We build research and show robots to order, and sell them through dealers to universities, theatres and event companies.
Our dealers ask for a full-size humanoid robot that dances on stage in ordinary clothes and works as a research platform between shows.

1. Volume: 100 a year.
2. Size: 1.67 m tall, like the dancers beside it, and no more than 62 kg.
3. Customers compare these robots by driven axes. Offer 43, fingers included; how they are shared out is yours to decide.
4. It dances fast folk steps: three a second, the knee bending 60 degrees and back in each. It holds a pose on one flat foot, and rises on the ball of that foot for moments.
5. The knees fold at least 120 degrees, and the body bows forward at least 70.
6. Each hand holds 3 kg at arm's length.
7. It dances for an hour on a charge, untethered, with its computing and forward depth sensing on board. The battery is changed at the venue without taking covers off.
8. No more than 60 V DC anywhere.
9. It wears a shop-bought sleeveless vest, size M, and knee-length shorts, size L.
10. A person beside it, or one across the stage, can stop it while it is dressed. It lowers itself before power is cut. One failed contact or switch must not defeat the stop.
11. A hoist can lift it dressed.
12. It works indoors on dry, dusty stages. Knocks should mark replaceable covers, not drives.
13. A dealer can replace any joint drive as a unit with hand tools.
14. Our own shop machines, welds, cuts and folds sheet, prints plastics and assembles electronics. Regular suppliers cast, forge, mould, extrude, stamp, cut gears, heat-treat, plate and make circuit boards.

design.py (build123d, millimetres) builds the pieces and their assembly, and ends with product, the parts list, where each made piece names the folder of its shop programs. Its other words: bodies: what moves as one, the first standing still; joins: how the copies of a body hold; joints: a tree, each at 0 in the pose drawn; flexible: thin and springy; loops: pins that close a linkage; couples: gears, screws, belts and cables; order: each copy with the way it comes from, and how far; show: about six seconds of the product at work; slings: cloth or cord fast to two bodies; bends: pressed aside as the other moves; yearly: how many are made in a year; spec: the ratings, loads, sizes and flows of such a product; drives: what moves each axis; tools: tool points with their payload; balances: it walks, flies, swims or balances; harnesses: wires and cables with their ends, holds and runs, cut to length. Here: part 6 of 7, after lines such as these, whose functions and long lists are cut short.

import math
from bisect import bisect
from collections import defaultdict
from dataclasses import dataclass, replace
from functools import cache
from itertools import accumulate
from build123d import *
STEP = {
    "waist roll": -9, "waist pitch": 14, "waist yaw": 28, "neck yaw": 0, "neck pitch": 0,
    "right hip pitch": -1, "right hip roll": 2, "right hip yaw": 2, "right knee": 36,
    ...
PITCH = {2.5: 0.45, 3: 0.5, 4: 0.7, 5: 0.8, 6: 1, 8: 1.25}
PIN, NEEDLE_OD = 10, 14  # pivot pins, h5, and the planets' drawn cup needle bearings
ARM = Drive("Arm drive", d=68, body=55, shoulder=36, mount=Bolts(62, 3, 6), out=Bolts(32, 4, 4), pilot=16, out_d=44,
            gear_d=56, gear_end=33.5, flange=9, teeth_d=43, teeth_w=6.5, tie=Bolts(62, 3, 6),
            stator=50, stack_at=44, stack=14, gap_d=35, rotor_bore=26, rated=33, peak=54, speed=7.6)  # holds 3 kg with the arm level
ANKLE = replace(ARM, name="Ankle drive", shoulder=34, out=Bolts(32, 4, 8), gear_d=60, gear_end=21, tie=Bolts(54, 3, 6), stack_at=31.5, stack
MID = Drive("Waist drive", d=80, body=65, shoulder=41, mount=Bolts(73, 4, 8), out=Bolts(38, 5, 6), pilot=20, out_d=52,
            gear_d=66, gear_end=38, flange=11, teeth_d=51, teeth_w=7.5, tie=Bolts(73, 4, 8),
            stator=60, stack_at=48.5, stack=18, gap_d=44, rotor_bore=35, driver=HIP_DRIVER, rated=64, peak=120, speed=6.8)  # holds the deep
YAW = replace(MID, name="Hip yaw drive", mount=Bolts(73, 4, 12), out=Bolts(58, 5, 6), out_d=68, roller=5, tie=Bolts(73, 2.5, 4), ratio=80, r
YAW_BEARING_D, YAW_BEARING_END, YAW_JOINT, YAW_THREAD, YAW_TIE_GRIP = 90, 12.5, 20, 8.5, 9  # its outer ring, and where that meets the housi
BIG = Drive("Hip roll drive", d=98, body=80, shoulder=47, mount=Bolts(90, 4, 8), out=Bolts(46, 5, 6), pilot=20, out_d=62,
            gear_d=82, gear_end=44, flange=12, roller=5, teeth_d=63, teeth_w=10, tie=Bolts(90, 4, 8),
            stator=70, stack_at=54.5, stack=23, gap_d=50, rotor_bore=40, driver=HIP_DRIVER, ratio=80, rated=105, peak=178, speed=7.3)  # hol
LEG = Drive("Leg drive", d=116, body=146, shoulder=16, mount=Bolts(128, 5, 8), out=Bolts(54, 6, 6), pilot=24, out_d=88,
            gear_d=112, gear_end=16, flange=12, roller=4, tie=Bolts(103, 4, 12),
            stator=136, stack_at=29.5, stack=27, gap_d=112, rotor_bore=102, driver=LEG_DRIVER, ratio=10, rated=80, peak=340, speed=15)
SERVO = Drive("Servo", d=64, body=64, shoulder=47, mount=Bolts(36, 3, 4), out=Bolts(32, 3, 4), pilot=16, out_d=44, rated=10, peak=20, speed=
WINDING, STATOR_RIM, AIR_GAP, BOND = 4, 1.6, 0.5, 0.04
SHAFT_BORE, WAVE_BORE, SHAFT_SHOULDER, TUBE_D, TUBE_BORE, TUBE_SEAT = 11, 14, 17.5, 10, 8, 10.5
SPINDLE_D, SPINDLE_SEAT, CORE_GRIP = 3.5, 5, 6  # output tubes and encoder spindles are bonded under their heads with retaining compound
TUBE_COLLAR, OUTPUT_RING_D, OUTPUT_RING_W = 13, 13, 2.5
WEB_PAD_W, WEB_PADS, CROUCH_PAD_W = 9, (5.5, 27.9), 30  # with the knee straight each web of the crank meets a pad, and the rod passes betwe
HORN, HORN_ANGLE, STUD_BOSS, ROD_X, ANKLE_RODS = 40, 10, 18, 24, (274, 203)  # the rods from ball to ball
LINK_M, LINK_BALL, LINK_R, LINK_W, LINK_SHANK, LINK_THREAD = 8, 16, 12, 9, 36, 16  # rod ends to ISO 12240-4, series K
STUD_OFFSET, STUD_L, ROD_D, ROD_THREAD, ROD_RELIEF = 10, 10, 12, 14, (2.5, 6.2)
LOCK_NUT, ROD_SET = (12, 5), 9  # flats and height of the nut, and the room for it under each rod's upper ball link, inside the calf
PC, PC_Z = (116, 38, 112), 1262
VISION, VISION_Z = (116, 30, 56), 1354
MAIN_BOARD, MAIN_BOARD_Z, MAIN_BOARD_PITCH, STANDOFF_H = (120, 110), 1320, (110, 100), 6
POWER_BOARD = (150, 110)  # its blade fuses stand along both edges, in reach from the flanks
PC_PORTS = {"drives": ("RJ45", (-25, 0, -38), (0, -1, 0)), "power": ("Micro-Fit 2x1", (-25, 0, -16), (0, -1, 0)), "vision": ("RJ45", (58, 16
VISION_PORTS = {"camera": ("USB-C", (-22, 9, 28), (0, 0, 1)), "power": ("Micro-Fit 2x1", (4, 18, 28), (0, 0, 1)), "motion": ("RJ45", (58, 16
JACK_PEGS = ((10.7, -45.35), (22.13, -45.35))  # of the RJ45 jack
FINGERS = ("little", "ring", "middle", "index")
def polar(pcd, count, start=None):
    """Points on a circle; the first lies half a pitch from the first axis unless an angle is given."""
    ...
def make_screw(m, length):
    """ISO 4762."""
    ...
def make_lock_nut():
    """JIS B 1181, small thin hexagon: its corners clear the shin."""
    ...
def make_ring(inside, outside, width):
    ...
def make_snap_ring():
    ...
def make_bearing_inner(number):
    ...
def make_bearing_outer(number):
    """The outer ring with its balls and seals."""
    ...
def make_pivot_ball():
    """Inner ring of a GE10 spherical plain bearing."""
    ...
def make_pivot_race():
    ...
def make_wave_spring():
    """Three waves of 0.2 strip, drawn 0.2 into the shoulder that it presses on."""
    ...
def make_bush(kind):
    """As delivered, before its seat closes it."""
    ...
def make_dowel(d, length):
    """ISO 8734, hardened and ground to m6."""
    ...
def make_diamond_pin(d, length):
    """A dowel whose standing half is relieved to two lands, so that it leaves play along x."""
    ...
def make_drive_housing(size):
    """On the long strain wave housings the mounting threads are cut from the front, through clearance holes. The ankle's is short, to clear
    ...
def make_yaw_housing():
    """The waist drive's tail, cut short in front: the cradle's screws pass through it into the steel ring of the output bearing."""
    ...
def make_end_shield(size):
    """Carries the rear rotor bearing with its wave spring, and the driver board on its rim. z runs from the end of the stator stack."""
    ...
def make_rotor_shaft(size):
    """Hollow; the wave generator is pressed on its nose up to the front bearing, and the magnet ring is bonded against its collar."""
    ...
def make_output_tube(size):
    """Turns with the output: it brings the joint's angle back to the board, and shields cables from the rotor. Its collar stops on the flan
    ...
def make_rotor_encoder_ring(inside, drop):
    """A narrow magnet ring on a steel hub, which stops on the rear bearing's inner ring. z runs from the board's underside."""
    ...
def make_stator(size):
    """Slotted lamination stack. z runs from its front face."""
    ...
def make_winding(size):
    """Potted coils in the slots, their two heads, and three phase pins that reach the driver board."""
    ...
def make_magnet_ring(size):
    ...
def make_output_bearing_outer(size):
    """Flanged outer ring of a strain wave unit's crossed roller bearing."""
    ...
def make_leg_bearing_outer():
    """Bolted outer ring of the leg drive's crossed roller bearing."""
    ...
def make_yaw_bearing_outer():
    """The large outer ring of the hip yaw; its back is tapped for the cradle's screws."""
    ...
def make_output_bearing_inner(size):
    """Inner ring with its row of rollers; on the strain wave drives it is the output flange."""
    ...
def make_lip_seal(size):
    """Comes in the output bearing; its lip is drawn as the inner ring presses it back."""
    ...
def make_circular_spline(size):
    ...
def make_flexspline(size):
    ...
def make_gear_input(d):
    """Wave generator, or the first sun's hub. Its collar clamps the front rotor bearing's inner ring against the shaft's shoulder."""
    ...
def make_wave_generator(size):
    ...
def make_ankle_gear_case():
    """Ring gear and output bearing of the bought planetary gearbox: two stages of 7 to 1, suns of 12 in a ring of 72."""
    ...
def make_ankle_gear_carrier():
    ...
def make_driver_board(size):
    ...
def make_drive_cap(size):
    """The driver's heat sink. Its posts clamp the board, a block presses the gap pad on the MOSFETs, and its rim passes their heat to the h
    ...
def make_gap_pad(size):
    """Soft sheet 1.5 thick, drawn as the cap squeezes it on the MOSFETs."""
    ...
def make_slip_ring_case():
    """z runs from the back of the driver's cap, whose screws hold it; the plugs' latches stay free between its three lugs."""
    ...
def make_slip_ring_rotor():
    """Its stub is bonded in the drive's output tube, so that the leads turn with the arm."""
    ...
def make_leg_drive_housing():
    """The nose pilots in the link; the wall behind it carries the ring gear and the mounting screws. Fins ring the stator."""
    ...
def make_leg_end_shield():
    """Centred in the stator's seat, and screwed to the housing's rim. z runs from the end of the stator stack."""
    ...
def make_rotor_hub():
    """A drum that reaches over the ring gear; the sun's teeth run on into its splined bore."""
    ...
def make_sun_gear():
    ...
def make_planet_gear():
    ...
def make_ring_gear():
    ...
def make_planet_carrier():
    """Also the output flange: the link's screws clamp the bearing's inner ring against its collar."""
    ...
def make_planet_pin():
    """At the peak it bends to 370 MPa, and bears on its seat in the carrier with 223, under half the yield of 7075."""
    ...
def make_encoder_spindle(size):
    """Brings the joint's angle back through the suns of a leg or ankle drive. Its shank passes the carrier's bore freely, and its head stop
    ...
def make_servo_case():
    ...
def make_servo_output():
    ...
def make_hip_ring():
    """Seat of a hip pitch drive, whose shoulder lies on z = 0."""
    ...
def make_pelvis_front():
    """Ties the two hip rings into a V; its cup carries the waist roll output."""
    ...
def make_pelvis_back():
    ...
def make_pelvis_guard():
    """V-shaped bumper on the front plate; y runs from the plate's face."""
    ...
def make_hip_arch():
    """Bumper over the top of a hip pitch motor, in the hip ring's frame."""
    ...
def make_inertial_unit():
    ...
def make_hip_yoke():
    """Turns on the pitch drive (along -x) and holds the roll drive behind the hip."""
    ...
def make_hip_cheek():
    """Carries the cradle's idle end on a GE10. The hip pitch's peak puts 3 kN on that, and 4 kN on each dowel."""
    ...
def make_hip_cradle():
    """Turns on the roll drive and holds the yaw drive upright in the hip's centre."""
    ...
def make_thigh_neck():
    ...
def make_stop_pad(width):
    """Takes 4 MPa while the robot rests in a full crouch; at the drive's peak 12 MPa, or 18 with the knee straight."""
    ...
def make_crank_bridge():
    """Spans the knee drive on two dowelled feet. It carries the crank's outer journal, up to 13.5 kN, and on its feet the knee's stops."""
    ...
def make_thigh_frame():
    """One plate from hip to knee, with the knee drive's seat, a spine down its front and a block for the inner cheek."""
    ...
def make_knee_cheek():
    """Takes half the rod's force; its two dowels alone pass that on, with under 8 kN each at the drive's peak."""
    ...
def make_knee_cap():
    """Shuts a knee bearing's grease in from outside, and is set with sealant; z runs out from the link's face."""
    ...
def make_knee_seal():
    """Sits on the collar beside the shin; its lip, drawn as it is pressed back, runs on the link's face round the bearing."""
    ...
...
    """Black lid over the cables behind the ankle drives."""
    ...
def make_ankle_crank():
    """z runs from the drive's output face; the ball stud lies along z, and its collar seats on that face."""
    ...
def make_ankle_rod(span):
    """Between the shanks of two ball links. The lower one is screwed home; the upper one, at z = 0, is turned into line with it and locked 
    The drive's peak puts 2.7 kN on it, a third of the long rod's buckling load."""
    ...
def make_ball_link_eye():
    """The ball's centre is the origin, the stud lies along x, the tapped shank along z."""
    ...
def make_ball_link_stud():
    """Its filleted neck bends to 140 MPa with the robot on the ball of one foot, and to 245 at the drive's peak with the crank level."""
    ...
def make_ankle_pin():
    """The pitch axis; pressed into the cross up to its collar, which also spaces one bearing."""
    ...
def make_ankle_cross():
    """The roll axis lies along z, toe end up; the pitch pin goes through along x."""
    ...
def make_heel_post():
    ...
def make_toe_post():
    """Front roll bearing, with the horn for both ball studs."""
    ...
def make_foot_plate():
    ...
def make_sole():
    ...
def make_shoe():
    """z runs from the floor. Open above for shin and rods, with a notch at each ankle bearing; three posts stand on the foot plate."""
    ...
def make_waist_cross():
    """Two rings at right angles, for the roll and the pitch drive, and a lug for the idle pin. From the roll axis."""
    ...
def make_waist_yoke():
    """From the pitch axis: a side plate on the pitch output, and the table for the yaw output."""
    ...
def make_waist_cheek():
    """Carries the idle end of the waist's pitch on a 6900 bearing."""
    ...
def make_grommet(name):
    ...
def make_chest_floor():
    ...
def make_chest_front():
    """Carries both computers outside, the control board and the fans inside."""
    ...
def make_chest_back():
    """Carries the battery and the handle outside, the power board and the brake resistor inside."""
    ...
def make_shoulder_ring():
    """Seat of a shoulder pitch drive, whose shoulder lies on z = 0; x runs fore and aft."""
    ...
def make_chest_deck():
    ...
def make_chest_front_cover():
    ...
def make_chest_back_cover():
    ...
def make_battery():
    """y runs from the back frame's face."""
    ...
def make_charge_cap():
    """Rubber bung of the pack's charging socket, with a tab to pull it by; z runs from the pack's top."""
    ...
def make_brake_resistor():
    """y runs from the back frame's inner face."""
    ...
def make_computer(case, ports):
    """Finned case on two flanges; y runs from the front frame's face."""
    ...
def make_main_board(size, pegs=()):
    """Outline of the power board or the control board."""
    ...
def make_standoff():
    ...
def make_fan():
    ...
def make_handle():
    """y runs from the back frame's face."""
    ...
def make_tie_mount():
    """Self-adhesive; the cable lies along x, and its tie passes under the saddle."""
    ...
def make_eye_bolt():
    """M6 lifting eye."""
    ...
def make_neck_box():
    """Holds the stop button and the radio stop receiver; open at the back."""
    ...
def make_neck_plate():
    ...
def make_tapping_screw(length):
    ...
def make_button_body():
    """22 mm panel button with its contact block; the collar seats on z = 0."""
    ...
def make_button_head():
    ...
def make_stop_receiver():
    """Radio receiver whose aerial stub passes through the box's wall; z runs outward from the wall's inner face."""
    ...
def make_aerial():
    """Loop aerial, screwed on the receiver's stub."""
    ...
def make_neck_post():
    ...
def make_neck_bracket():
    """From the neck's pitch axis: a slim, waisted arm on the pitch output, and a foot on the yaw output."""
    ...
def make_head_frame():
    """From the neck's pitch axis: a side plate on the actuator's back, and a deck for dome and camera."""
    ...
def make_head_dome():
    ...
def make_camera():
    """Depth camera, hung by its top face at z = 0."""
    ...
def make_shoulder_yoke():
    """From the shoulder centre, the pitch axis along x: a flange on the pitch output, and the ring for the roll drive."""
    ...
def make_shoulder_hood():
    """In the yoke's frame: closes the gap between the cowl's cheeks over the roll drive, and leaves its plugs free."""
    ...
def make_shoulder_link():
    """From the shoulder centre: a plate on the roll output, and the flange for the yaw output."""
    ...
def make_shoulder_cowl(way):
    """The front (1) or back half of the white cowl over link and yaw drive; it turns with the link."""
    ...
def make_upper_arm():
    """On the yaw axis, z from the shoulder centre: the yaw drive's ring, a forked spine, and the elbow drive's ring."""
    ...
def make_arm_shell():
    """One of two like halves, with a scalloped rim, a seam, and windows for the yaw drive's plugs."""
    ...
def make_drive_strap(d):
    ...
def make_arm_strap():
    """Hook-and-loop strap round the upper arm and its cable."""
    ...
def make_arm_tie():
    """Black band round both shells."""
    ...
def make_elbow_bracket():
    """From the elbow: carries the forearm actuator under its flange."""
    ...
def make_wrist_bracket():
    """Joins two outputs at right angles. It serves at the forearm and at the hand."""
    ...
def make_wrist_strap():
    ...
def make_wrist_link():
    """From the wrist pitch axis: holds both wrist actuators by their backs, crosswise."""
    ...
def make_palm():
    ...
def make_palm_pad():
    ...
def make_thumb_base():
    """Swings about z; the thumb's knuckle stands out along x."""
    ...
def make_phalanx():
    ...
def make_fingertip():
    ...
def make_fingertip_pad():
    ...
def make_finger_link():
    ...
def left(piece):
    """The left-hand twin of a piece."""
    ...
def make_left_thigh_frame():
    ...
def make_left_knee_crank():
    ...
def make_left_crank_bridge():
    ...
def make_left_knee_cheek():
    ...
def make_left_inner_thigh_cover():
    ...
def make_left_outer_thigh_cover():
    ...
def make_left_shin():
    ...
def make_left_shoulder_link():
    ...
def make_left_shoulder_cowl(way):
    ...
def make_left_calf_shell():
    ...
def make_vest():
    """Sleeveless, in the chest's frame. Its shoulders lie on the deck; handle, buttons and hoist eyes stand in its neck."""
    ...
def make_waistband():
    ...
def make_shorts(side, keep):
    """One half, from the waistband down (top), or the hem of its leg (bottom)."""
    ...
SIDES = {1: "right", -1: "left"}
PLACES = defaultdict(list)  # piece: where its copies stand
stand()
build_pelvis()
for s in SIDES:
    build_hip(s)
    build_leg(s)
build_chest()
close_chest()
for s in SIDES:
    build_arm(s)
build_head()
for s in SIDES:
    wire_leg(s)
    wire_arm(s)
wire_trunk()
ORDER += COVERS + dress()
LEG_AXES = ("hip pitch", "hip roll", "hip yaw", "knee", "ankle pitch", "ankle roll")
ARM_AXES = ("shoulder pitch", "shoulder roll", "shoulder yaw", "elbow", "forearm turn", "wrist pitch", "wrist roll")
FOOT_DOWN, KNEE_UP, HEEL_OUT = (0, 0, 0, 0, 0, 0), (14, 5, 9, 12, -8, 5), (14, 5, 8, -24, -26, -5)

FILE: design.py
def figure(s, footwork, seconds):
    out, folded, lifted = SIDES[s], SIDES[-s], footwork is KNEE_UP
    turn, lean, bow = (-18, 6, 0) if s > 0 else (6, 2, 4)
    move = {"waist yaw": turn, "waist roll": lean * lifted, "waist pitch": bow * lifted, "neck yaw": -35 * s, "neck pitch": -8 if lifted else 8}
    for side, angles in ((out, (5, 92, 10, 8 if lifted else 30, -20, 10, -15)), (folded, (40, 72, 15, 118 if lifted else 95, 30, -15, 20))):
        move |= {f"{side} {joint}": angle - STEP[f"{side} {joint}"] for joint, angle in zip(ARM_AXES, angles)}
    for side, curl, steps in ((out, -60, footwork), (folded, 8, FOOT_DOWN)):
        move |= {f"{side} {joint}": angle for joint, angle in zip(LEG_AXES, steps)}
        move |= {f"{side} {finger} finger": curl for finger in FINGERS} | {f"{side} thumb {way}": min(curl, 0) / 3 for way in ("swing", "bend")}
    return {"move": move, "seconds": seconds}


DANCE = [figure(1, KNEE_UP, 1.4), figure(1, HEEL_OUT, 0.8), figure(-1, FOOT_DOWN, 1.4), figure(-1, KNEE_UP, 0.9)]
DANCE.append({"move": dict.fromkeys(DANCE[0]["move"], 0), "seconds": 1.5})


def thread(d, start, end, male=False, pitch=None):
    return {"male": male, "d": d, "pitch": pitch or PITCH[d], "from": list(start), "to": list(end)}


def tapped(bolts, start, end, first=None):
    return [thread(bolts.m, (*p, start), (*p, end)) for p in polar(bolts.pcd, bolts.count, first)]


def copies(name, piece):
    return [place * piece for place in PLACES[name]]


if __name__ == "__main__":
    assembly = Compound(children=[
        *copies("Arm drive stator", make_stator(ARM)),  # Arm drive stator
        *copies("Arm drive winding", make_winding(ARM)),  # Arm drive winding
        *copies("Arm drive magnet ring", make_magnet_ring(ARM)),  # Arm drive magnet ring
        *copies("Arm drive housing", make_drive_housing(ARM)),  # Arm drive housing
        *copies("Arm drive rotor shaft", make_rotor_shaft(ARM)),  # Arm drive rotor shaft
        *copies("Arm drive output tube", make_output_tube(ARM)),  # Arm drive output tube
        *copies("Arm drive end shield", make_end_shield(ARM)),  # Arm drive end shield
        *copies("Arm drive wave generator", make_wave_generator(ARM)),  # Arm drive wave generator
        *copies("Arm drive flexspline", make_flexspline(ARM)),  # Arm drive flexspline
        *copies("Arm drive circular spline", make_circular_spline(ARM)),  # Arm drive circular spline
        *copies("Arm drive output bearing inner ring", make_output_bearing_inner(ARM)),  # Arm drive output bearing inner ring
        *copies("Arm drive output bearing outer ring", make_output_bearing_outer(ARM)),  # Arm drive output bearing outer ring
        *copies("Arm drive lip seal", make_lip_seal(ARM)),  # Arm drive lip seal
        *copies("Ankle drive stator", make_stator(ANKLE)),  # Ankle drive stator
        *copies("Ankle drive winding", make_winding(ANKLE)),  # Ankle drive winding
        *copies("Ankle drive magnet ring", make_magnet_ring(ANKLE)),  # Ankle drive magnet ring
        *copies("Ankle drive housing", make_drive_housing(ANKLE)),  # Ankle drive housing
        *copies("Ankle drive rotor shaft", make_rotor_shaft(ANKLE)),  # Ankle drive rotor shaft
        *copies("Waist drive stator", make_stator(MID)),  # Waist drive stator
        *copies("Waist drive winding", make_winding(MID)),  # Waist drive winding
        *copies("Waist drive magnet ring", make_magnet_ring(MID)),  # Waist drive magnet ring
        *copies("Waist drive housing", make_drive_housing(MID)),  # Waist drive housing
        *copies("Waist drive rotor shaft", make_rotor_shaft(MID)),  # Waist drive rotor shaft
        *copies("Waist drive output tube", make_output_tube(MID)),  # Waist drive output tube
        *copies("Waist drive end shield", make_end_shield(MID)),  # Waist drive end shield
        *copies("Waist drive wave generator", make_wave_generator(MID)),  # Waist drive wave generator
        *copies("Waist drive flexspline", make_flexspline(MID)),  # Waist drive flexspline
        *copies("Waist drive circular spline", make_circular_spline(MID)),  # Waist drive circular spline
        *copies("Waist drive output bearing inner ring", make_output_bearing_inner(MID)),  # Waist drive output bearing inner ring
        *copies("Waist drive output bearing outer ring", make_output_bearing_outer(MID)),  # Waist drive output bearing outer ring
        *copies("Waist drive lip seal", make_lip_seal(MID)),  # Waist drive lip seal
        *copies("Hip yaw drive housing", make_yaw_housing()),  # Hip yaw drive housing
        *copies("Hip yaw drive wave generator", make_wave_generator(YAW)),  # Hip yaw drive wave generator
        *copies("Hip yaw drive flexspline", make_flexspline(YAW)),  # Hip yaw drive flexspline
        *copies("Hip yaw drive circular spline", make_circular_spline(YAW)),  # Hip yaw drive circular spline
        *copies("Hip yaw drive output bearing inner ring", make_output_bearing_inner(YAW)),  # Hip yaw drive output bearing inner ring
        *copies("Hip yaw drive output bearing outer ring", make_yaw_bearing_outer()),  # Hip yaw drive output bearing outer ring
        *copies("Hip yaw drive lip seal", make_lip_seal(YAW)),  # Hip yaw drive lip seal
        *copies("Hip roll drive stator", make_stator(BIG)),  # Hip roll drive stator
        *copies("Hip roll drive winding", make_winding(BIG)),  # Hip roll drive winding
        *copies("Hip roll drive magnet ring", make_magnet_ring(BIG)),  # Hip roll drive magnet ring
        *copies("Hip roll drive housing", make_drive_housing(BIG)),  # Hip roll drive housing
        *copies("Hip roll drive rotor shaft", make_rotor_shaft(BIG)),  # Hip roll drive rotor shaft
        *copies("Hip roll drive output tube", make_output_tube(BIG)),  # Hip roll drive output tube
        *copies("Hip roll drive end shield", make_end_shield(BIG)),  # Hip roll drive end shield
        *copies("Hip roll drive wave generator", make_wave_generator(BIG)),  # Hip roll drive wave generator
        *copies("Hip roll drive flexspline", make_flexspline(BIG)),  # Hip roll drive flexspline
        *copies("Hip roll drive circular spline", make_circular_spline(BIG)),  # Hip roll drive circular spline
        *copies("Hip roll drive output bearing inner ring", make_output_bearing_inner(BIG)),  # Hip roll drive output bearing inner ring
        *copies("Hip roll drive output bearing outer ring", make_output_bearing_outer(BIG)),  # Hip roll drive output bearing outer ring
        *copies("Hip roll drive lip seal", make_lip_seal(BIG)),  # Hip roll drive lip seal
        *copies("Leg drive stator", make_stator(LEG)),  # Leg drive stator
        *copies("Leg drive winding", make_winding(LEG)),  # Leg drive winding
        *copies("Leg drive magnet ring", make_magnet_ring(LEG)),  # Leg drive magnet ring
        *copies("Ankle gearbox case", make_ankle_gear_case()),  # Ankle gearbox case
        *copies("Ankle gearbox carrier", make_ankle_gear_carrier()),  # Ankle gearbox carrier
        *copies("Ankle gearbox input", make_gear_input(24)),  # Ankle gearbox input
        *copies("Leg drive output bearing inner ring", make_output_bearing_inner(LEG)),  # Leg drive output bearing inner ring
        *copies("Leg drive output bearing outer ring", make_leg_bearing_outer()),  # Leg drive output bearing outer ring
        *copies("Leg drive lip seal", make_lip_seal(LEG)),  # Leg drive lip seal
        *copies("Leg drive housing", make_leg_drive_housing()),  # Leg drive housing
        *copies("Leg drive end shield", make_leg_end_shield()),  # Leg drive end shield
        *copies("Rotor hub", make_rotor_hub()),  # Rotor hub
        *copies("Sun gear", make_sun_gear()),  # Sun gear
        *copies("Planet gear", make_planet_gear()),  # Planet gear
        *copies("Ring gear", make_ring_gear()),  # Ring gear
        *copies("Planet carrier", make_planet_carrier()),  # Planet carrier
        *copies("Planet pin", make_planet_pin()),  # Planet pin
        *copies("Encoder spindle", make_encoder_spindle(LEG)),  # Encoder spindle
        *copies("Ankle encoder spindle", make_encoder_spindle(ANKLE)),  # Ankle encoder spindle
        *copies("Rotor encoder ring", make_rotor_encoder_ring(15.05, 6)),  # Rotor encoder ring
        *copies("Output encoder ring", make_ring(TUBE_D + BOND, OUTPUT_RING_D, OUTPUT_RING_W)),  # Output encoder ring
        *copies("Leg rotor encoder ring", make_rotor_encoder_ring(20.05, 5)),  # Leg rotor encoder ring
        *copies("Leg output encoder ring", make_ring(SPINDLE_D + BOND, OUTPUT_RING_D, OUTPUT_RING_W)),  # Leg output encoder ring
        *copies("Driver board", make_driver_board(ARM)),  # Driver board
        *copies("Hip driver board", make_driver_board(MID)),  # Hip driver board
        *copies("Leg driver board", make_driver_board(LEG)),  # Leg driver board
        *copies("Driver cap", make_drive_cap(ARM)),  # Driver cap
        *copies("Hip driver cap", make_drive_cap(MID)),  # Hip driver cap
        *copies("Leg driver cap", make_drive_cap(LEG)),  # Leg driver cap
        *copies("Driver gap pad", make_gap_pad(ARM)),  # Driver gap pad
        *copies("Hip driver gap pad", make_gap_pad(MID)),  # Hip driver gap pad
        *copies("Leg driver gap pad", make_gap_pad(LEG)),  # Leg driver gap pad
        *copies("Black actuator case", make_servo_case()),  # Black actuator case
        *copies("Black actuator output", make_servo_output()),  # Black actuator output
        *copies("Wrist actuator case", make_servo_case()),  # Wrist actuator case
        *copies("Wrist actuator output", make_servo_output()),  # Wrist actuator output
        *copies("Pelvis front", make_pelvis_front()),  # Pelvis front
        *copies("Pelvis back", make_pelvis_back()),  # Pelvis back
        *copies("Hip ring", make_hip_ring()),  # Hip ring
        *copies("Hip yoke", make_hip_yoke()),  # Hip yoke
        *copies("Hip cheek", make_hip_cheek()),  # Hip cheek
        *copies("Hip cradle", make_hip_cradle()),  # Hip cradle
        *copies("Thigh neck", make_thigh_neck()),  # Thigh neck
        *copies("Ankle crank", make_ankle_crank()),  # Ankle crank
        *copies("Heel post", make_heel_post()),  # Heel post
        *copies("Toe post", make_toe_post()),  # Toe post
        *copies("Waist cross", make_waist_cross()),  # Waist cross
        *copies("Waist yoke", make_waist_yoke()),  # Waist yoke
        *copies("Waist cheek", make_waist_cheek()),  # Waist cheek
        *copies("Shoulder yoke", make_shoulder_yoke()),  # Shoulder yoke
        *copies("Upper arm", make_upper_arm()),  # Upper arm
        *copies("Elbow bracket", make_elbow_bracket()),  # Elbow bracket
        *copies("Wrist bracket", make_wrist_bracket()),  # Wrist bracket
        *copies("Neck bracket", make_neck_bracket()),  # Neck bracket
        *copies("Wrist link", make_wrist_link()),  # Wrist link
        *copies("Foot plate", make_foot_plate()),  # Foot plate
        *copies("Chest floor", make_chest_floor()),  # Chest floor
        *copies("Chest front", make_chest_front()),  # Chest front
        *copies("Chest back", make_chest_back()),  # Chest back
        *copies("Shoulder ring", make_shoulder_ring()),  # Shoulder ring
        *copies("Chest deck", make_chest_deck()),  # Chest deck
        *copies("Neck post", make_neck_post()),  # Neck post
        *copies("Head frame", make_head_frame()),  # Head frame
        *copies("Neck plate", make_neck_plate()),  # Neck plate
        *copies("Handle", make_handle()),  # Handle
        *copies("Right thigh frame", make_thigh_frame()),  # Right thigh frame
        *copies("Left thigh frame", make_left_thigh_frame()),  # Left thigh frame
        *copies("Right knee cheek", make_knee_cheek()),  # Right knee cheek
        *copies("Left knee cheek", make_left_knee_cheek()),  # Left knee cheek
        *copies("Right shin", make_shin()),  # Right shin
        *copies("Left shin", make_left_shin()),  # Left shin
        *copies("Right shoulder link", make_shoulder_link()),  # Right shoulder link
        *copies("Left shoulder link", make_left_shoulder_link()),  # Left shoulder link
        *copies("Right inner thigh cover", make_inner_thigh_cover()),  # Right inner thigh cover
        *copies("Left inner thigh cover", make_left_inner_thigh_cover()),  # Left inner thigh cover
        *copies("Right outer thigh cover", make_outer_thigh_cover()),  # Right outer thigh cover
        *copies("Left outer thigh cover", make_left_outer_thigh_cover()),  # Left outer thigh cover
        *copies("Right front shoulder cowl", make_shoulder_cowl(1)),  # Right front shoulder cowl
        *copies("Right back shoulder cowl", make_shoulder_cowl(-1)),  # Right back shoulder cowl
        *copies("Left front shoulder cowl", make_left_shoulder_cowl(1)),  # Left front shoulder cowl
        *copies("Left back shoulder cowl", make_left_shoulder_cowl(-1)),  # Left back shoulder cowl
        *copies("Shoulder hood", make_shoulder_hood()),  # Shoulder hood
        *copies("Pelvis guard", make_pelvis_guard()),  # Pelvis guard
        *copies("Hip arch", make_hip_arch()),  # Hip arch
        *copies("Chest front cover", make_chest_front_cover()),  # Chest front cover
        *copies("Chest back cover", make_chest_back_cover()),  # Chest back cover
        *copies("Calf cover", make_calf_cover()),  # Calf cover
        *copies("Shin guard", make_shin_guard()),  # Shin guard
        *copies("Neck box", make_neck_box()),  # Neck box
        *copies("Head dome", make_head_dome()),  # Head dome
        *copies("Shoe", make_shoe()),  # Shoe
        *copies("Arm shell", make_arm_shell()),  # Arm shell
        *copies("Calf shell", make_calf_shell()),  # Calf shell
        *copies("Left calf shell", make_left_calf_shell()),  # Left calf shell
        *copies("Sole", make_sole()),  # Sole
        *copies("Knee crank", make_knee_crank()),  # Knee crank
        *copies("Left knee crank", make_left_knee_crank()),  # Left knee crank
        *copies("Knee rod", make_knee_rod()),  # Knee rod
        *copies("Knee pin", make_knee_pin()),  # Knee pin
        *copies("Knee rod pin", make_rod_pin()),  # Knee rod pin
        *copies("Knee cap", make_knee_cap()),  # Knee cap
        *copies("Knee motor guard", make_knee_motor_guard()),  # Knee motor guard
        *copies("Right crank bridge", make_crank_bridge()),  # Right crank bridge
        *copies("Left crank bridge", make_left_crank_bridge()),  # Left crank bridge
        *copies("Ankle pin", make_ankle_pin()),  # Ankle pin
        *copies("Ankle cross", make_ankle_cross()),  # Ankle cross
        *copies("Long ankle rod", make_ankle_rod(ANKLE_RODS[0])),  # Long ankle rod
        *copies("Short ankle rod", make_ankle_rod(ANKLE_RODS[1])),  # Short ankle rod
        *copies("Ball link eye", make_ball_link_eye()),  # Ball link eye
        *copies("Ball link stud", make_ball_link_stud()),  # Ball link stud
        *copies("Lock nut M8", make_lock_nut()),  # Lock nut M8
        *copies("Bearing NJ203 inner ring", make_bearing_inner("NJ203")),  # Bearing NJ203 inner ring
        *copies("Bearing NJ203 outer ring", make_bearing_outer("NJ203")),  # Bearing NJ203 outer ring
        *copies("Bearing 6704 inner ring", make_bearing_inner("6704")),  # Bearing 6704 inner ring
        *copies("Bearing 6704 outer ring", make_bearing_outer("6704")),  # Bearing 6704 outer ring
        *copies("Bearing 6802 inner ring", make_bearing_inner("6802")),  # Bearing 6802 inner ring
        *copies("Bearing 6802 outer ring", make_bearing_outer("6802")),  # Bearing 6802 outer ring
        *copies("Bearing 6900 inner ring", make_bearing_inner("6900")),  # Bearing 6900 inner ring
        *copies("Bearing 6900 outer ring", make_bearing_outer("6900")),  # Bearing 6900 outer ring
        *copies("Bearing GE10 inner ring", make_pivot_ball()),  # Bearing GE10 inner ring
        *copies("Bearing GE10 outer ring", make_pivot_race()),  # Bearing GE10 outer ring
        *copies("Wave spring", make_wave_spring()),  # Wave spring
        *copies("Snap ring", make_snap_ring()),  # Snap ring
        *copies("Knee rod bush", make_bush("rod")),  # Knee rod bush
        *copies("Crank bush", make_bush("crank")),  # Crank bush
        *copies("Knee seal", make_knee_seal()),  # Knee seal
        *copies("Slip ring case", make_slip_ring_case()),  # Slip ring case
        *copies("Slip ring rotor", make_slip_ring_rotor()),  # Slip ring rotor
        *copies("Needle bearing HK1015", make_ring(PIN + 0.03, NEEDLE_OD, 15)),  # Needle bearing HK1015
        *copies("Dowel 4x10", make_dowel(4, 10)),  # Dowel 4x10
        *copies("Diamond pin 4x10", make_diamond_pin(4, 10)),  # Diamond pin 4x10
        *copies("Dowel 6x16", make_dowel(6, 16)),  # Dowel 6x16
        *copies("Dowel 10x16", make_dowel(10, 16)),  # Dowel 10x16
        *copies("Dowel 10x20", make_dowel(10, 20)),  # Dowel 10x20
        *copies("Dowel 10x22", make_dowel(10, 22)),  # Dowel 10x22
        *copies("Stop pad", make_stop_pad(CROUCH_PAD_W)),  # Stop pad
        *copies("Web stop pad", make_stop_pad(WEB_PAD_W)),  # Web stop pad
        *copies("Tapping screw 2.9x9.5", make_tapping_screw(9.5)),  # Tapping screw 2.9x9.5
        *copies("Tapping screw 2.9x16", make_tapping_screw(16)),  # Tapping screw 2.9x16
        *copies("Inertial unit", make_inertial_unit()),  # Inertial unit
        *copies("Battery", make_battery()),  # Battery
        *copies("Charge cap", make_charge_cap()),  # Charge cap
        *copies("Motion computer", make_computer(PC, PC_PORTS)),  # Motion computer
        *copies("Vision computer", make_computer(VISION, VISION_PORTS)),  # Vision computer
        *copies("Power board", make_main_board(POWER_BOARD)),  # Power board
        *copies("Control board", make_main_board(MAIN_BOARD, JACK_PEGS)),  # Control board
        *copies("Brake resistor", make_brake_resistor()),  # Brake resistor
        *copies("Standoff", make_standoff()),  # Standoff
        *copies("Fan", make_fan()),  # Fan
        *copies("Hoist eye", make_eye_bolt()),  # Hoist eye
        *copies("Button body", make_button_body()),  # Button body
        *copies("Button head", make_button_head()),  # Button head
        *copies("Button nut", make_ring(22, 29, 5)),  # Button nut
        *copies("Stop receiver", make_stop_receiver()),  # Stop receiver
        *copies("Aerial", make_aerial()),  # Aerial
        *copies("Right palm", make_palm()),  # Right palm
        *copies("Right palm pad", make_palm_pad()),  # Right palm pad
        *copies("Left palm", left(make_palm())),  # Left palm
        *copies("Left palm pad", left(make_palm_pad())),  # Left palm pad
        *copies("Thumb base", make_thumb_base()),  # Thumb base
        *copies("Phalanx", make_phalanx()),  # Phalanx
        *copies("Fingertip", make_fingertip()),  # Fingertip
        *copies("Fingertip pad", make_fingertip_pad()),  # Fingertip pad
        *copies("Finger link", make_finger_link()),  # Finger link
        *copies("Depth camera", make_camera()),  # Depth camera
        *copies("Vest", make_vest()),  # Vest
        *copies("Shorts waistband", make_waistband()),  # Shorts waistband
        *copies("Shorts right half", make_shorts(1, Keep.TOP)),  # Shorts right half
        *copies("Shorts right hem", make_shorts(1, Keep.BOTTOM)),  # Shorts right hem
        *copies("Shorts left half", make_shorts(-1, Keep.TOP)),  # Shorts left half
        *copies("Shorts left hem", make_shorts(-1, Keep.BOTTOM)),  # Shorts left hem
        *copies("Arm strap", make_arm_strap()),  # Arm strap
        *copies("Arm tie", make_arm_tie()),  # Arm tie
        *copies("Wrist strap", make_wrist_strap()),  # Wrist strap
        *copies("Tie mount", make_tie_mount()),  # Tie mount
        *copies("Hip roll drive strap", make_drive_strap(BIG.d)),  # Hip roll drive strap
        *copies("Hip yaw drive strap", make_drive_strap(YAW_BEARING_D)),  # Hip yaw drive strap
        *copies("Floor grommet", make_grommet("Floor")),  # Floor grommet
        *copies("Deck grommet", make_grommet("Deck")),  # Deck grommet
        *copies("Front grommet", make_grommet("Front")),  # Front grommet
        *copies("Back grommet", make_grommet("Back")),  # Back grommet
        *copies("Screw M2.5x6", make_screw(2.5, 6)),  # Screw M2.5x6
        *copies("Screw M2.5x14", make_screw(2.5, 14)),  # Screw M2.5x14
        *copies("Screw M2.5x20", make_screw(2.5, 20)),  # Screw M2.5x20
        *copies("Screw M3x6", make_screw(3, 6)),  # Screw M3x6
        *copies("Screw M3x8", make_screw(3, 8)),  # Screw M3x8
        *copies("Screw M3x10", make_screw(3, 10)),  # Screw M3x10
        *copies("Screw M3x12", make_screw(3, 12)),  # Screw M3x12
        *copies("Screw M3x14", make_screw(3, 14)),  # Screw M3x14
        *copies("Screw M3x16", make_screw(3, 16)),  # Screw M3x16
        *copies("Screw M3x20", make_screw(3, 20)),  # Screw M3x20
        *copies("Screw M3x25", make_screw(3, 25)),  # Screw M3x25
        *copies("Screw M3x30", make_screw(3, 30)),  # Screw M3x30
        *copies("Screw M4x10", make_screw(4, 10)),  # Screw M4x10
        *copies("Screw M4x12", make_screw(4, 12)),  # Screw M4x12
        *copies("Screw M4x14", make_screw(4, 14)),  # Screw M4x14
        *copies("Screw M4x16", make_screw(4, 16)),  # Screw M4x16
        *copies("Screw M4x20", make_screw(4, 20)),  # Screw M4x20
        *copies("Screw M4x40", make_screw(4, 40)),  # Screw M4x40
        *copies("Screw M5x10", make_screw(5, 10)),  # Screw M5x10
        *copies("Screw M5x14", make_screw(5, 14)),  # Screw M5x14
        *copies("Screw M5x16", make_screw(5, 16)),  # Screw M5x16
        *copies("Screw M6x16", make_screw(6, 16)),  # Screw M6x16
        *copies("Screw M6x20", make_screw(6, 20)),  # Screw M6x20
    ])


product = {
    "name": "Full-size dancing humanoid robot",
    "yearly": 100,
    "pieces": {
        "Arm drive stator": {"bought": "frameless torque motor 50 x 14, bore 26, 48 V, 0.42 N m, peak 1.2 N m", "material": "laminated silicon steel", "finish": "steel", "grams": 69},
        "Arm drive winding": {"bought": "frameless torque motor 50 x 14, bore 26, 48 V, 0.42 N m, peak 1.2 N m", "material": "copper, potted", "finish": "copper", "grams": 43},
        "Arm drive magnet ring": {"bought": "frameless torque motor 50 x 14, bore 26, 48 V, 0.42 N m, peak 1.2 N m", "material": "steel ring with neodymium magnets", "finish": "nickel", "grams": 49},
        "Arm drive housing": {"folder": "arm_drive_housing", "material": "aluminium 6061-T6", "finish": "aluminium"},
        "Arm drive rotor shaft": {"folder": "arm_drive_rotor_shaft", "material": "aluminium 7075-T6", "finish": "aluminium"},
        "Arm drive output tube": {"folder": "arm_drive_output_tube", "material": "aluminium 7075-T6", "finish": "aluminium"},
        "Arm drive end shield": {"folder": "arm_drive_end_shield", "material": "aluminium 6061-T6", "finish": "aluminium"},
        "Arm drive wave generator": {"bought": "strain wave reducer, long cup size 17 high torque, 100 to 1, 51 N m on average, 70 repeated, with crossed roller output bearing", "material": "alloy steel", "finish": "bright steel", "grams": 42},
        "Arm drive flexspline": {"bought": "strain wave reducer, long cup size 17 high torque, 100 to 1, 51 N m on average, 70 repeated, with crossed roller output bearing", "material": "alloy steel", "finish": "bright steel", "grams": 33},
        "Arm drive circular spline": {"bought": "strain wave reducer, long cup size 17 high torque, 100 to 1, 51 N m on average, 70 repeated, with crossed roller output bearing", "material": "alloy steel", "finish": "grey steel", "grams": 50},
        "Arm drive output bearing inner ring": {"bought": "strain wave reducer, long cup size 17 high torque, 100 to 1, 51 N m on average, 70 repeated, with crossed roller output bearing", "material": "alloy steel", "finish": "bright steel", "grams": 85, "threads": tapped(ARM.out, 0, ARM.flange - 0.8)},
        "Arm drive output bearing outer ring": {"bought": "strain wave reducer, long cup size 17 high torque, 100 to 1, 51 N m on average, 70 repeated, with crossed roller output bearing", "material": "alloy steel", "finish": "blackened steel", "grams": 138},
        "Arm drive lip seal": {"bought": "strain wave reducer, long cup size 17 high torque, 100 to 1, 51 N m on average, 70 repeated, with crossed roller output bearing", "material": "rubber NBR", "finish": "black rubber", "grams": 1},
        "Ankle drive stator": {"bought": "frameless torque motor 50 x 20, bore 26, 48 V, 0.6 N m, peak 1.75 N m", "material": "laminated silicon steel", "finish": "steel", "grams": 99},
        "Ankle drive winding": {"bought": "frameless torque motor 50 x 20, bore 26, 48 V, 0.6 N m, peak 1.75 N m", "material": "copper, potted", "finish": "copper", "grams": 52},
        "Ankle drive magnet ring": {"bought": "frameless torque motor 50 x 20, bore 26, 48 V, 0.6 N m, peak 1.75 N m", "material": "steel ring with neodymium magnets", "finish": "nickel", "grams": 70},
        "Ankle drive housing": {"folder": "ankle_drive_housing", "material": "aluminium 6061-T6", "finish": "aluminium"},
        "Ankle drive rotor shaft": {"folder": "ankle_drive_rotor_shaft", "material": "aluminium 7075-T6", "finish": "aluminium"},
        "Waist drive stator": {"bought": "frameless torque motor 60 x 18, bore 35, 48 V, 0.9 N m, peak 3 N m", "material": "laminated silicon steel", "finish": "steel", "grams": 128},
        "Waist drive winding": {"bought": "frameless torque motor 60 x 18, bore 35, 48 V, 0.9 N m, peak 3 N m", "material": "copper, potted", "finish": "copper", "grams": 76},
        "Waist drive magnet ring": {"bought": "frameless torque motor 60 x 18, bore 35, 48 V, 0.9 N m, peak 3 N m", "material": "steel ring with neodymium magnets", "finish": "nickel", "grams": 62},
        "Waist drive housing": {"folder": "waist_drive_housing", "material": "aluminium 6061-T6", "finish": "aluminium"},
        "Waist drive rotor shaft": {"folder": "waist_drive_rotor_shaft", "material": "aluminium 7075-T6", "finish": "aluminium"},
        "Waist drive output tube": {"folder": "waist_drive_output_tube", "material": "aluminium 7075-T6", "finish": "aluminium"},
        "Waist drive end shield": {"folder": "waist_drive_end_shield", "material": "aluminium 6061-T6", "finish": "aluminium"},

        "Waist drive wave generator": {"bought": "strain wave reducer, long cup size 20 high torque, 100 to 1, 64 N m on average, 107 repeated, 191 momentary, with crossed roller output bearing", "material": "alloy steel", "finish": "bright steel", "grams": 66},
        "Waist drive flexspline": {"bought": "strain wave reducer, long cup size 20 high torque, 100 to 1, 64 N m on average, 107 repeated, 191 momentary, with crossed roller output bearing", "material": "alloy steel", "finish": "bright steel", "grams": 47},
        "Waist drive circular spline": {"bought": "strain wave reducer, long cup size 20 high torque, 100 to 1, 64 N m on average, 107 repeated, 191 momentary, with crossed roller output bearing", "material": "alloy steel", "finish": "grey steel", "grams": 78},
        "Waist drive output bearing inner ring": {"bought": "strain wave reducer, long cup size 20 high torque, 100 to 1, 64 N m on average, 107 repeated, 191 momentary, with crossed roller output bearing", "material": "alloy steel", "finish": "bright steel", "grams": 150, "threads": tapped(MID.out, 0, MID.flange - 0.8)},
        "Waist drive output bearing outer ring": {"bought": "strain wave reducer, long cup size 20 high torque, 100 to 1, 64 N m on average, 107 repeated, 191 momentary, with crossed roller output bearing", "material": "alloy steel", "finish": "blackened steel", "grams": 200},
        "Waist drive lip seal": {"bought": "strain wave reducer, long cup size 20 high torque, 100 to 1, 64 N m on average, 107 repeated, 191 momentary, with crossed roller output bearing", "material": "rubber NBR", "finish": "black rubber", "grams": 1},
        "Hip yaw drive housing": {"folder": "hip_yaw_drive_housing", "material": "aluminium 6061-T6", "finish": "aluminium"},
        "Hip yaw drive wave generator": {"bought": "strain wave reducer, long cup size 20 high torque, 80 to 1, 61 N m on average, 165 momentary, with a crossed roller output bearing 90 across for 187 N m of tilt, 770 static", "material": "alloy steel", "finish": "bright steel", "grams": 66},
        "Hip yaw drive flexspline": {"bought": "strain wave reducer, long cup size 20 high torque, 80 to 1, 61 N m on average, 165 momentary, with a crossed roller output bearing 90 across for 187 N m of tilt, 770 static", "material": "alloy steel", "finish": "bright steel", "grams": 47},
        "Hip yaw drive circular spline": {"bought": "strain wave reducer, long cup size 20 high torque, 80 to 1, 61 N m on average, 165 momentary, with a crossed roller output bearing 90 across for 187 N m of tilt, 770 static", "material": "alloy steel", "finish": "grey steel", "grams": 78},
        "Hip yaw drive output bearing inner ring": {"bought": "strain wave reducer, long cup size 20 high torque, 80 to 1, 61 N m on average, 165 momentary, with a crossed roller output bearing 90 across for 187 N m of tilt, 770 static", "material": "alloy steel", "finish": "bright steel", "grams": 300, "threads": tapped(YAW.out, 0, YAW.flange - 0.8)},
        "Hip yaw drive output bearing outer ring": {"bought": "strain wave reducer, long cup size 20 high torque, 80 to 1, 61 N m on average, 165 momentary, with a crossed roller output bearing 90 across for 187 N m of tilt, 770 static", "material": "alloy steel", "finish": "blackened steel", "grams": 350, "threads": tapped(YAW.mount, YAW_JOINT, YAW_JOINT - YAW_THREAD) + tapped(YAW.tie, YAW_JOINT, YAW_JOINT - YAW_THREAD, 0)},
        "Hip yaw drive lip seal": {"bought": "strain wave reducer, long cup size 20 high torque, 80 to 1, 61 N m on average, 165 momentary, with a crossed roller output bearing 90 across for 187 N m of tilt, 770 static", "material": "rubber NBR", "finish": "black rubber", "grams": 1},
        "Hip roll drive stator": {"bought": "frameless torque motor 70 x 23, bore 40, 48 V, 1.65 N m, peak 5.1 N m", "material": "laminated silicon steel", "finish": "steel", "grams": 217},
        "Hip roll drive winding": {"bought": "frameless torque motor 70 x 23, bore 40, 48 V, 1.65 N m, peak 5.1 N m", "material": "copper, potted", "finish": "copper", "grams": 118},
        "Hip roll drive magnet ring": {"bought": "frameless torque motor 70 x 23, bore 40, 48 V, 1.65 N m, peak 5.1 N m", "material": "steel ring with neodymium magnets", "finish": "nickel", "grams": 108},
        "Hip roll drive housing": {"folder": "hip_roll_drive_housing", "material": "aluminium 6061-T6", "finish": "aluminium"},
        "Hip roll drive rotor shaft": {"folder": "hip_roll_drive_rotor_shaft", "material": "aluminium 7075-T6", "finish": "aluminium"},
        "Hip roll drive output tube": {"folder": "hip_roll_drive_output_tube", "material": "aluminium 7075-T6", "finish": "aluminium"},
        "Hip roll drive end shield": {"folder": "hip_roll_drive_end_shield", "material": "aluminium 6061-T6", "finish": "aluminium"},
        "Hip roll drive wave generator": {"bought": "strain wave reducer, long cup size 25 high torque, 80 to 1, 113 N m on average, 178 repeated, with crossed roller output bearing", "material": "alloy steel", "finish": "bright steel", "grams": 105},
        "Hip roll drive flexspline": {"bought": "strain wave reducer, long cup size 25 high torque, 80 to 1, 113 N m on average, 178 repeated, with crossed roller output bearing", "material": "alloy steel", "finish": "bright steel", "grams": 72},
        "Hip roll drive circular spline": {"bought": "strain wave reducer, long cup size 25 high torque, 80 to 1, 113 N m on average, 178 repeated, with crossed roller output bearing", "material": "alloy steel", "finish": "grey steel", "grams": 167},
        "Hip roll drive output bearing inner ring": {"bought": "strain wave reducer, long cup size 25 high torque, 80 to 1, 113 N m on average, 178 repeated, with crossed roller output bearing", "material": "alloy steel", "finish": "bright steel", "grams": 275, "threads": tapped(BIG.out, 0, BIG.flange - 0.8)},
        "Hip roll drive output bearing outer ring": {"bought": "strain wave reducer, long cup size 25 high torque, 80 to 1, 113 N m on average, 178 repeated, with crossed roller output bearing", "material": "alloy steel", "finish": "blackened steel", "grams": 345},
        "Hip roll drive lip seal": {"bought": "strain wave reducer, long cup size 25 high torque, 80 to 1, 113 N m on average, 178 repeated, with crossed roller output bearing", "material": "rubber NBR", "finish": "black rubber", "grams": 1},
        "Leg drive stator": {"bought": "frameless torque motor 136 x 27, bore 102, 48 V, 8.4 N m, peak 35.5 N m", "material": "laminated silicon steel", "finish": "steel", "grams": 635},
        "Leg drive winding": {"bought": "frameless torque motor 136 x 27, bore 102, 48 V, 8.4 N m, peak 35.5 N m", "material": "copper, potted", "finish": "copper", "grams": 505},
        "Leg drive magnet ring": {"bought": "frameless torque motor 136 x 27, bore 102, 48 V, 8.4 N m, peak 35.5 N m", "material": "steel ring with neodymium magnets", "finish": "nickel", "grams": 310},
        "Ankle gearbox case": {"bought": "planetary gearbox 60, two stages, 49 to 1, 25 N m, peak 75 N m, hollow suns, with output bearing", "material": "alloy steel", "finish": "blackened steel", "grams": 150},
        "Ankle gearbox carrier": {"bought": "planetary gearbox 60, two stages, 49 to 1, 25 N m, peak 75 N m, hollow suns, with output bearing", "material": "alloy steel", "finish": "bright steel", "grams": 115, "threads": tapped(ANKLE.out, 0, 9)},
        "Ankle gearbox input": {"bought": "planetary gearbox 60, two stages, 49 to 1, 25 N m, peak 75 N m, hollow suns, with output bearing", "material": "alloy steel", "finish": "bright steel", "grams": 13},
        "Leg drive output bearing inner ring": {"bought": "bolted crossed roller bearing 68 x 112 x 12, sealed, static rating 32 kN", "material": "bearing steel", "finish": "bright steel", "grams": 230},
        "Leg drive output bearing outer ring": {"bought": "bolted crossed roller bearing 68 x 112 x 12, sealed, static rating 32 kN", "material": "bearing steel", "finish": "blackened steel", "grams": 290},
        "Leg drive lip seal": {"bought": "bolted crossed roller bearing 68 x 112 x 12, sealed, static rating 32 kN", "material": "rubber NBR", "finish": "black rubber", "grams": 2},
        "Leg drive housing": {"folder": "leg_drive_housing", "material": "aluminium 6061-T6", "finish": "aluminium"},
        "Leg drive end shield": {"folder": "leg_drive_end_shield", "material": "aluminium 6061-T6", "finish": "aluminium"},
        "Rotor hub": {"folder": "rotor_hub", "material": "aluminium 7075-T6", "finish": "aluminium"},
        "Sun gear": {"folder": "sun_gear", "material": "case-hardening steel 16MnCr5", "finish": "steel"},
        "Planet gear": {"folder": "planet_gear", "material": "case-hardening steel 16MnCr5", "finish": "steel"},
        "Ring gear": {"folder": "ring_gear", "material": "alloy steel 42CrMo4", "finish": "steel"},
        "Planet carrier": {"folder": "planet_carrier", "material": "aluminium 7075-T6", "finish": "aluminium"},
        "Planet pin": {"folder": "planet_pin", "material": "case-hardening steel 16MnCr5", "finish": "steel"},
        "Encoder spindle": {"folder": "encoder_spindle", "material": "stainless steel 303", "finish": "stainless steel"},
        "Ankle encoder spindle": {"folder": "ankle_encoder_spindle", "material": "stainless steel 303", "finish": "stainless steel"},
        "Rotor encoder ring": {"bought": "encoder ring magnet 34 x 28, 20 poles, on a steel hub, bore 15", "material": "bonded neodymium on steel", "finish": "nickel", "grams": 7},
        "Output encoder ring": {"bought": "encoder ring magnet 13 x 10 x 2.5, magnetised across", "material": "neodymium", "finish": "nickel", "grams": 1},
        "Leg rotor encoder ring": {"bought": "encoder ring magnet 34 x 28, 42 poles, on a steel hub, bore 20", "material": "bonded neodymium on steel", "finish": "nickel", "grams": 6},
        "Leg output encoder ring": {"bought": "encoder ring magnet 13 x 3.5 x 2.5, magnetised across", "material": "neodymium", "finish": "nickel", "grams": 2.3},
        "Driver board": {"folder": "driver_board", "material": "FR4", "finish": "green"},
        "Hip driver board": {"folder": "hip_driver_board", "material": "FR4", "finish": "green"},
        "Leg driver board": {"folder": "leg_driver_board", "material": "FR4", "finish": "green"},
        "Driver cap": {"folder": "driver_cap", "material": "aluminium 6061-T6", "finish": "black anodised"},
        "Hip driver cap": {"folder": "hip_driver_cap", "material": "aluminium 6061-T6", "finish": "black anodised"},
        "Leg driver cap": {"folder": "leg_driver_cap", "material": "aluminium 6061-T6", "finish": "black anodised"},
        "Driver gap pad": {"bought": "self-adhesive thermal pad 9 x 15 x 1.5, 6 W/mK", "material": "silicone rubber", "finish": "grey rubber", "grams": 0.6},
        "Hip driver gap pad": {"bought": "self-adhesive thermal pad 15 x 19 x 1.5, 6 W/mK", "material": "silicone rubber", "finish": "grey rubber", "grams": 1.3},
        "Leg driver gap pad": {"bought": "self-adhesive thermal pad 28 x 33 x 1.5, 6 W/mK", "material": "silicone rubber", "finish": "grey rubber", "grams": 4.2},
        "Black actuator case": {"bought": "hollow servo actuator 64, strain wave 100 to 1, 48 V, 10 N m, peak 20 N m, with CAN FD driver, switched terminator and two encoders, black", "material": "aluminium", "finish": "black paint", "grams": 330, "threads": tapped(SERVO.mount, SERVO.shoulder, SERVO.shoulder - 7)},
        "Black actuator output": {"bought": "hollow servo actuator 64, strain wave 100 to 1, 48 V, 10 N m, peak 20 N m, with CAN FD driver, switched terminator and two encoders, black", "material": "steel", "finish": "bright steel", "grams": 70, "threads": tapped(SERVO.out, 0, 7)},
        "Wrist actuator case": {"bought": "hollow servo actuator 64, strain wave 100 to 1, 48 V, 10 N m, peak 20 N m, with CAN FD driver, switched terminator and two encoders", "material": "aluminium", "finish": "aluminium", "grams": 330, "threads": tapped(SERVO.mount, SERVO.shoulder, SERVO.shoulder - 7)},
        "Wrist actuator output": {"bought": "hollow servo actuator 64, strain wave 100 to 1, 48 V, 10 N m, peak 20 N m, with CAN FD driver, switched terminator and two encoders", "material": "steel", "finish": "bright steel", "grams": 70, "threads": tapped(SERVO.out, 0, 7)},
        "Pelvis front": {"folder": "pelvis_front", "material": "aluminium 7075-T6", "finish": "aluminium"},
        "Pelvis back": {"folder": "pelvis_back", "material": "aluminium 7075-T6", "finish": "aluminium"},
        "Hip ring": {"folder": "hip_ring", "material": "aluminium 7075-T6", "finish": "aluminium"},
        "Hip yoke": {"folder": "hip_yoke", "material": "aluminium 7075-T6", "finish": "aluminium"},
        "Hip cheek": {"folder": "hip_cheek", "material": "aluminium 7075-T6", "finish": "aluminium"},
        "Hip cradle": {"folder": "hip_cradle", "material": "aluminium 7075-T6", "finish": "aluminium"},
        "Thigh neck": {"folder": "thigh_neck", "material": "aluminium 7075-T6", "finish": "aluminium"},
        "Ankle crank": {"folder": "ankle_crank", "material": "aluminium 7075-T6", "finish": "black anodised"},
        "Heel post": {"folder": "heel_post", "material": "aluminium 7075-T6", "finish": "black anodised"},
        "Toe post": {"folder": "toe_post", "material": "aluminium 7075-T6", "finish": "black anodised"},
        "Waist cross": {"folder": "waist_cross", "material": "aluminium 7075-T6", "finish": "aluminium"},
        "Waist yoke": {"folder": "waist_yoke", "material": "aluminium 7075-T6", "finish": "aluminium"},
        "Waist cheek": {"folder": "waist_cheek", "material": "aluminium 7075-T6", "finish": "aluminium"},
        "Shoulder yoke": {"folder": "shoulder_yoke", "material": "aluminium 7075-T6", "finish": "aluminium"},
        "Upper arm": {"folder": "upper_arm", "material": "aluminium 7075-T6", "finish": "aluminium"},
        "Elbow bracket": {"folder": "elbow_bracket", "material": "aluminium 7075-T6", "finish": "aluminium"},
        "Neck bracket": {"folder": "neck_bracket", "material": "aluminium 7075-T6", "finish": "black anodised"},
        "Wrist bracket": {"folder": "wrist_bracket", "material": "aluminium 7075-T6", "finish": "aluminium"},
        "Wrist link": {"folder": "wrist_link", "material": "aluminium 7075-T6", "finish": "aluminium"},
        "Foot plate": {"folder": "foot_plate", "material": "aluminium 6061-T6", "finish": "aluminium"},
        "Chest floor": {"folder": "chest_floor", "material": "aluminium 6061-T6", "finish": "aluminium"},
        "Chest front": {"folder": "chest_front", "material": "aluminium 6061-T6", "finish": "aluminium"},
        "Chest back": {"folder": "chest_back", "material": "aluminium 6061-T6", "finish": "aluminium"},
        "Shoulder ring": {"folder": "shoulder_ring", "material": "aluminium 6061-T6", "finish": "aluminium"},
        "Chest deck": {"folder": "chest_deck", "material": "aluminium 6061-T6", "finish": "black paint"},
        "Neck post": {"folder": "neck_post", "material": "aluminium 6061-T6", "finish": "black paint"},
        "Head frame": {"folder": "head_frame", "material": "aluminium 6061-T6", "finish": "black paint"},
        "Neck plate": {"folder": "neck_plate", "material": "aluminium 5052-H32", "finish": "#33383a paint"},
        "Handle": {"folder": "handle", "material": "stainless steel 304", "finish": "stainless steel"},
        "Right thigh frame": {"folder": "right_thigh_frame", "material": "aluminium 7075-T6", "finish": "aluminium"},
        "Left thigh frame": {"folder": "left_thigh_frame", "material": "aluminium 7075-T6", "finish": "aluminium"},
        "Right knee cheek": {"folder": "right_knee_cheek", "material": "aluminium 7075-T6", "finish": "aluminium"},
        "Left knee cheek": {"folder": "left_knee_cheek", "material": "aluminium 7075-T6", "finish": "aluminium"},
        "Right shin": {"folder": "right_shin", "material": "aluminium 7075-T6", "finish": "aluminium"},
        "Left shin": {"folder": "left_shin", "material": "aluminium 7075-T6", "finish": "aluminium"},
        "Right shoulder link": {"folder": "right_shoulder_link", "material": "aluminium 7075-T6", "finish": "aluminium"},
        "Left shoulder link": {"folder": "left_shoulder_link", "material": "aluminium 7075-T6", "finish": "aluminium"},
        "Right inner thigh cover": {"folder": "right_inner_thigh_cover", "material": "PA12", "finish": "#33373c plastic"},
        "Left inner thigh cover": {"folder": "left_inner_thigh_cover", "material": "PA12", "finish": "#33373c plastic"},
        "Right outer thigh cover": {"folder": "right_outer_thigh_cover", "material": "PA12", "finish": "#33373c plastic"},
        "Left outer thigh cover": {"folder": "left_outer_thigh_cover", "material": "PA12", "finish": "#33373c plastic"},
        "Right front shoulder cowl": {"folder": "right_front_shoulder_cowl", "material": "PA12", "finish": "white plastic"},
        "Right back shoulder cowl": {"folder": "right_back_shoulder_cowl", "material": "PA12", "finish": "white plastic"},
        "Left front shoulder cowl": {"folder": "left_front_shoulder_cowl", "material": "PA12", "finish": "white plastic"},
        "Left back shoulder cowl": {"folder": "left_back_shoulder_cowl", "material": "PA12", "finish": "white plastic"},
        "Shoulder hood": {"folder": "shoulder_hood", "material": "PA12", "finish": "white plastic"},
        "Pelvis guard": {"folder": "pelvis_guard", "material": "PA12", "finish": "#33373c plastic"},
        "Hip arch": {"folder": "hip_arch", "material": "PA12", "finish": "#33373c plastic"},
        "Chest front cover": {"folder": "chest_front_cover", "material": "PA12", "finish": "#33373c plastic"},
        "Chest back cover": {"folder": "chest_back_cover", "material": "PA12", "finish": "#33373c plastic"},
        "Calf cover": {"folder": "calf_cover", "material": "PA12", "finish": "#33373c plastic"},
        "Neck box": {"folder": "neck_box", "material": "PA12", "finish": "black plastic"},
        "Head dome": {"folder": "head_dome", "material": "PA12", "finish": "#202428 paint"},
        "Shoe": {"folder": "shoe", "material": "PA12", "finish": "#1f262e plastic"},
        "Arm shell": {"folder": "arm_shell", "material": "PA12", "finish": "white plastic"},
        "Shin guard": {"folder": "shin_guard", "material": "PA12", "finish": "#d4d6d6 paint"},
        "Calf shell": {"folder": "calf_shell", "material": "PA12", "finish": "#d4d6d6 paint"},
        "Left calf shell": {"folder": "left_calf_shell", "material": "PA12", "finish": "#d4d6d6 paint"},
        "Sole": {"folder": "sole", "material": "rubber NR", "finish": "black rubber"},
        "Knee crank": {"folder": "knee_crank", "material": "alloy steel 42CrMo4", "finish": "blackened steel"},
        "Left knee crank": {"folder": "left_knee_crank", "material": "alloy steel 42CrMo4", "finish": "blackened steel"},
        "Knee rod": {"folder": "knee_rod", "material": "alloy steel 42CrMo4", "finish": "blackened steel"},
        "Knee pin": {"folder": "knee_pin", "material": "alloy steel 42CrMo4", "finish": "steel"},
        "Knee rod pin": {"folder": "knee_rod_pin", "material": "case-hardening steel 16MnCr5", "finish": "steel"},
        "Knee cap": {"folder": "knee_cap", "material": "aluminium 6061-T6", "finish": "aluminium"},
        "Knee motor guard": {"folder": "knee_motor_guard", "material": "PA12", "finish": "#33373c plastic"},
        "Right crank bridge": {"folder": "right_crank_bridge", "material": "aluminium 7075-T6", "finish": "aluminium"},
        "Left crank bridge": {"folder": "left_crank_bridge", "material": "aluminium 7075-T6", "finish": "aluminium"},
        "Ankle pin": {"folder": "ankle_pin", "material": "alloy steel 42CrMo4", "finish": "steel"},
        "Ankle cross": {"folder": "ankle_cross", "material": "alloy steel 42CrMo4", "finish": "blackened steel"},
        "Long ankle rod": {"folder": "long_ankle_rod", "material": "aluminium 7075-T6", "finish": "black anodised"},
        "Short ankle rod": {"folder": "short_ankle_rod", "material": "aluminium 7075-T6", "finish": "black anodised"},
        "Ball link eye": {"bought": "ball link M8: rod end with a hardened ball stud, ball 16, neck 8, 25 degrees each way", "material": "steel", "finish": "blackened steel", "grams": 34, "threads": [thread(LINK_M, (0, 0, LINK_SHANK), (0, 0, LINK_SHANK - LINK_THREAD))]},
        "Ball link stud": {"bought": "ball link M8: rod end with a hardened ball stud, ball 16, neck 8, 25 degrees each way", "material": "bearing steel", "finish": "blackened steel", "grams": 25, "threads": [thread(LINK_M, (0, 0, STUD_OFFSET), (0, 0, STUD_OFFSET + STUD_L), True)]},
        "Lock nut M8": {"bought": "small thin hexagon nut M8 to JIS B 1181, 12 across flats, 5 high", "material": "steel", "finish": "blackened steel", "grams": 3, "threads": [thread(LINK_M, (0, 0, 0), (0, 0, LOCK_NUT[1]))]},
        "Bearing NJ203 inner ring": {"bought": "cylindrical roller bearing NJ203, 17 x 40 x 12, static rating 14.3 kN", "material": "bearing steel", "finish": "steel", "grams": 18},
        "Bearing NJ203 outer ring": {"bought": "cylindrical roller bearing NJ203, 17 x 40 x 12, static rating 14.3 kN", "material": "bearing steel", "finish": "steel", "grams": 52},
        "Bearing 6704 inner ring": {"bought": "ball bearing 6704-2RS, 20 x 27 x 4", "material": "bearing steel", "finish": "steel", "grams": 2},
        "Bearing 6704 outer ring": {"bought": "ball bearing 6704-2RS, 20 x 27 x 4", "material": "bearing steel", "finish": "steel", "grams": 4},
        "Bearing 6802 inner ring": {"bought": "BEARING 6802"},
        "Bearing 6802 outer ring": {"bought": "BEARING 6802"},
        "Bearing 6900 inner ring": {"bought": "BEARING 6900"},
        "Bearing 6900 outer ring": {"bought": "BEARING 6900"},
        "Bearing GE10 inner ring": {"bought": "spherical plain bearing GE10C, 10 x 19 x 9, static rating 21 kN", "material": "bearing steel", "finish": "chrome", "grams": 6},
        "Bearing GE10 outer ring": {"bought": "spherical plain bearing GE10C, 10 x 19 x 9, static rating 21 kN", "material": "steel, lined with PTFE", "finish": "steel", "grams": 5},
        "Wave spring": {"bought": "wave spring washer for a bearing of 24, free height 1.5, 30 N", "material": "spring steel", "finish": "steel", "grams": 0.2, "flexible": True},
        "Knee rod bush": {"bought": "wrapped bush ISO 3547 12 x 14 x 12, PTFE on bronze on steel, 250 MPa", "material": "steel and bronze, lined with PTFE", "finish": "bronze", "grams": 3.6},
        "Crank bush": {"bought": "wrapped bush ISO 3547 20 x 23 x 10, PTFE on bronze on steel, 250 MPa", "material": "steel and bronze, lined with PTFE", "finish": "bronze", "grams": 7.5},
        "Snap ring": {"bought": "snap ring, internal circlip without lugs, for a bore of 24, 1 thick", "material": "spring steel", "finish": "blackened steel", "grams": 0.9, "flexible": True},
        "Knee seal": {"bought": "axial lip seal 22 x 46, free height 2.6", "material": "rubber NBR", "finish": "black rubber", "grams": 1.5},
        "Slip ring case": {"bought": "flanged capsule slip ring 22 x 26, gold contacts, two rings of 10 A at 60 V and two for CAN FD, with leads", "material": "aluminium", "finish": "black paint", "grams": 22},
        "Slip ring rotor": {"bought": "flanged capsule slip ring 22 x 26, gold contacts, two rings of 10 A at 60 V and two for CAN FD, with leads", "material": "acetal with gold-plated rings", "finish": "black plastic", "grams": 8},
        "Needle bearing HK1015": {"bought": "drawn cup needle bearing HK1015, 10 x 14 x 15", "material": "bearing steel", "finish": "steel", "grams": 6},
        "Dowel 4x10": {"bought": "hardened dowel pin ISO 8734 4 m6 x 10", "material": "hardened steel", "finish": "steel", "grams": 1},
        "Diamond pin 4x10": {"bought": "hardened diamond locating pin, press-fit shank, 4 m6 x 10", "material": "hardened steel", "finish": "steel", "grams": 1},
        "Dowel 6x16": {"bought": "hardened dowel pin ISO 8734 6 m6 x 16", "material": "hardened steel", "finish": "steel", "grams": 3.5},
        "Dowel 10x16": {"bought": "hardened dowel pin ISO 8734 10 m6 x 16", "material": "hardened steel", "finish": "steel", "grams": 9.9},
        "Dowel 10x20": {"bought": "hardened dowel pin ISO 8734 10 m6 x 20", "material": "hardened steel", "finish": "steel", "grams": 12.3},
        "Dowel 10x22": {"bought": "hardened dowel pin ISO 8734 10 m6 x 22", "material": "hardened steel", "finish": "steel", "grams": 13.5},
        "Stop pad": {"bought": "polyurethane buffer pad 22 x 30 x 8, 95 Shore A", "material": "polyurethane rubber", "finish": "black rubber", "grams": 6.3},
        "Web stop pad": {"bought": "polyurethane buffer pad 22 x 9 x 8, 95 Shore A", "material": "polyurethane rubber", "finish": "black rubber", "grams": 1.9},
        "Tapping screw 2.9x9.5": {"bought": "TAPPING 2.9x9.5"},
        "Tapping screw 2.9x16": {"bought": "TAPPING 2.9x16"},
        "Inertial unit": {"bought": "inertial measurement unit, 9 axes, 9 to 60 V, CAN FD", "material": "aluminium", "finish": "orange paint", "grams": 35},
        "Battery": {"bought": "lithium-ion battery pack 13S5P, 46.8 V 25 Ah, 100 A peak, with on-off key, female XT60 outlet, female XT30 charging socket that is dead without a charger, management board, protection and thermistors", "material": "lithium-ion cells in an aluminium case", "finish": "black paint", "grams": 5900},
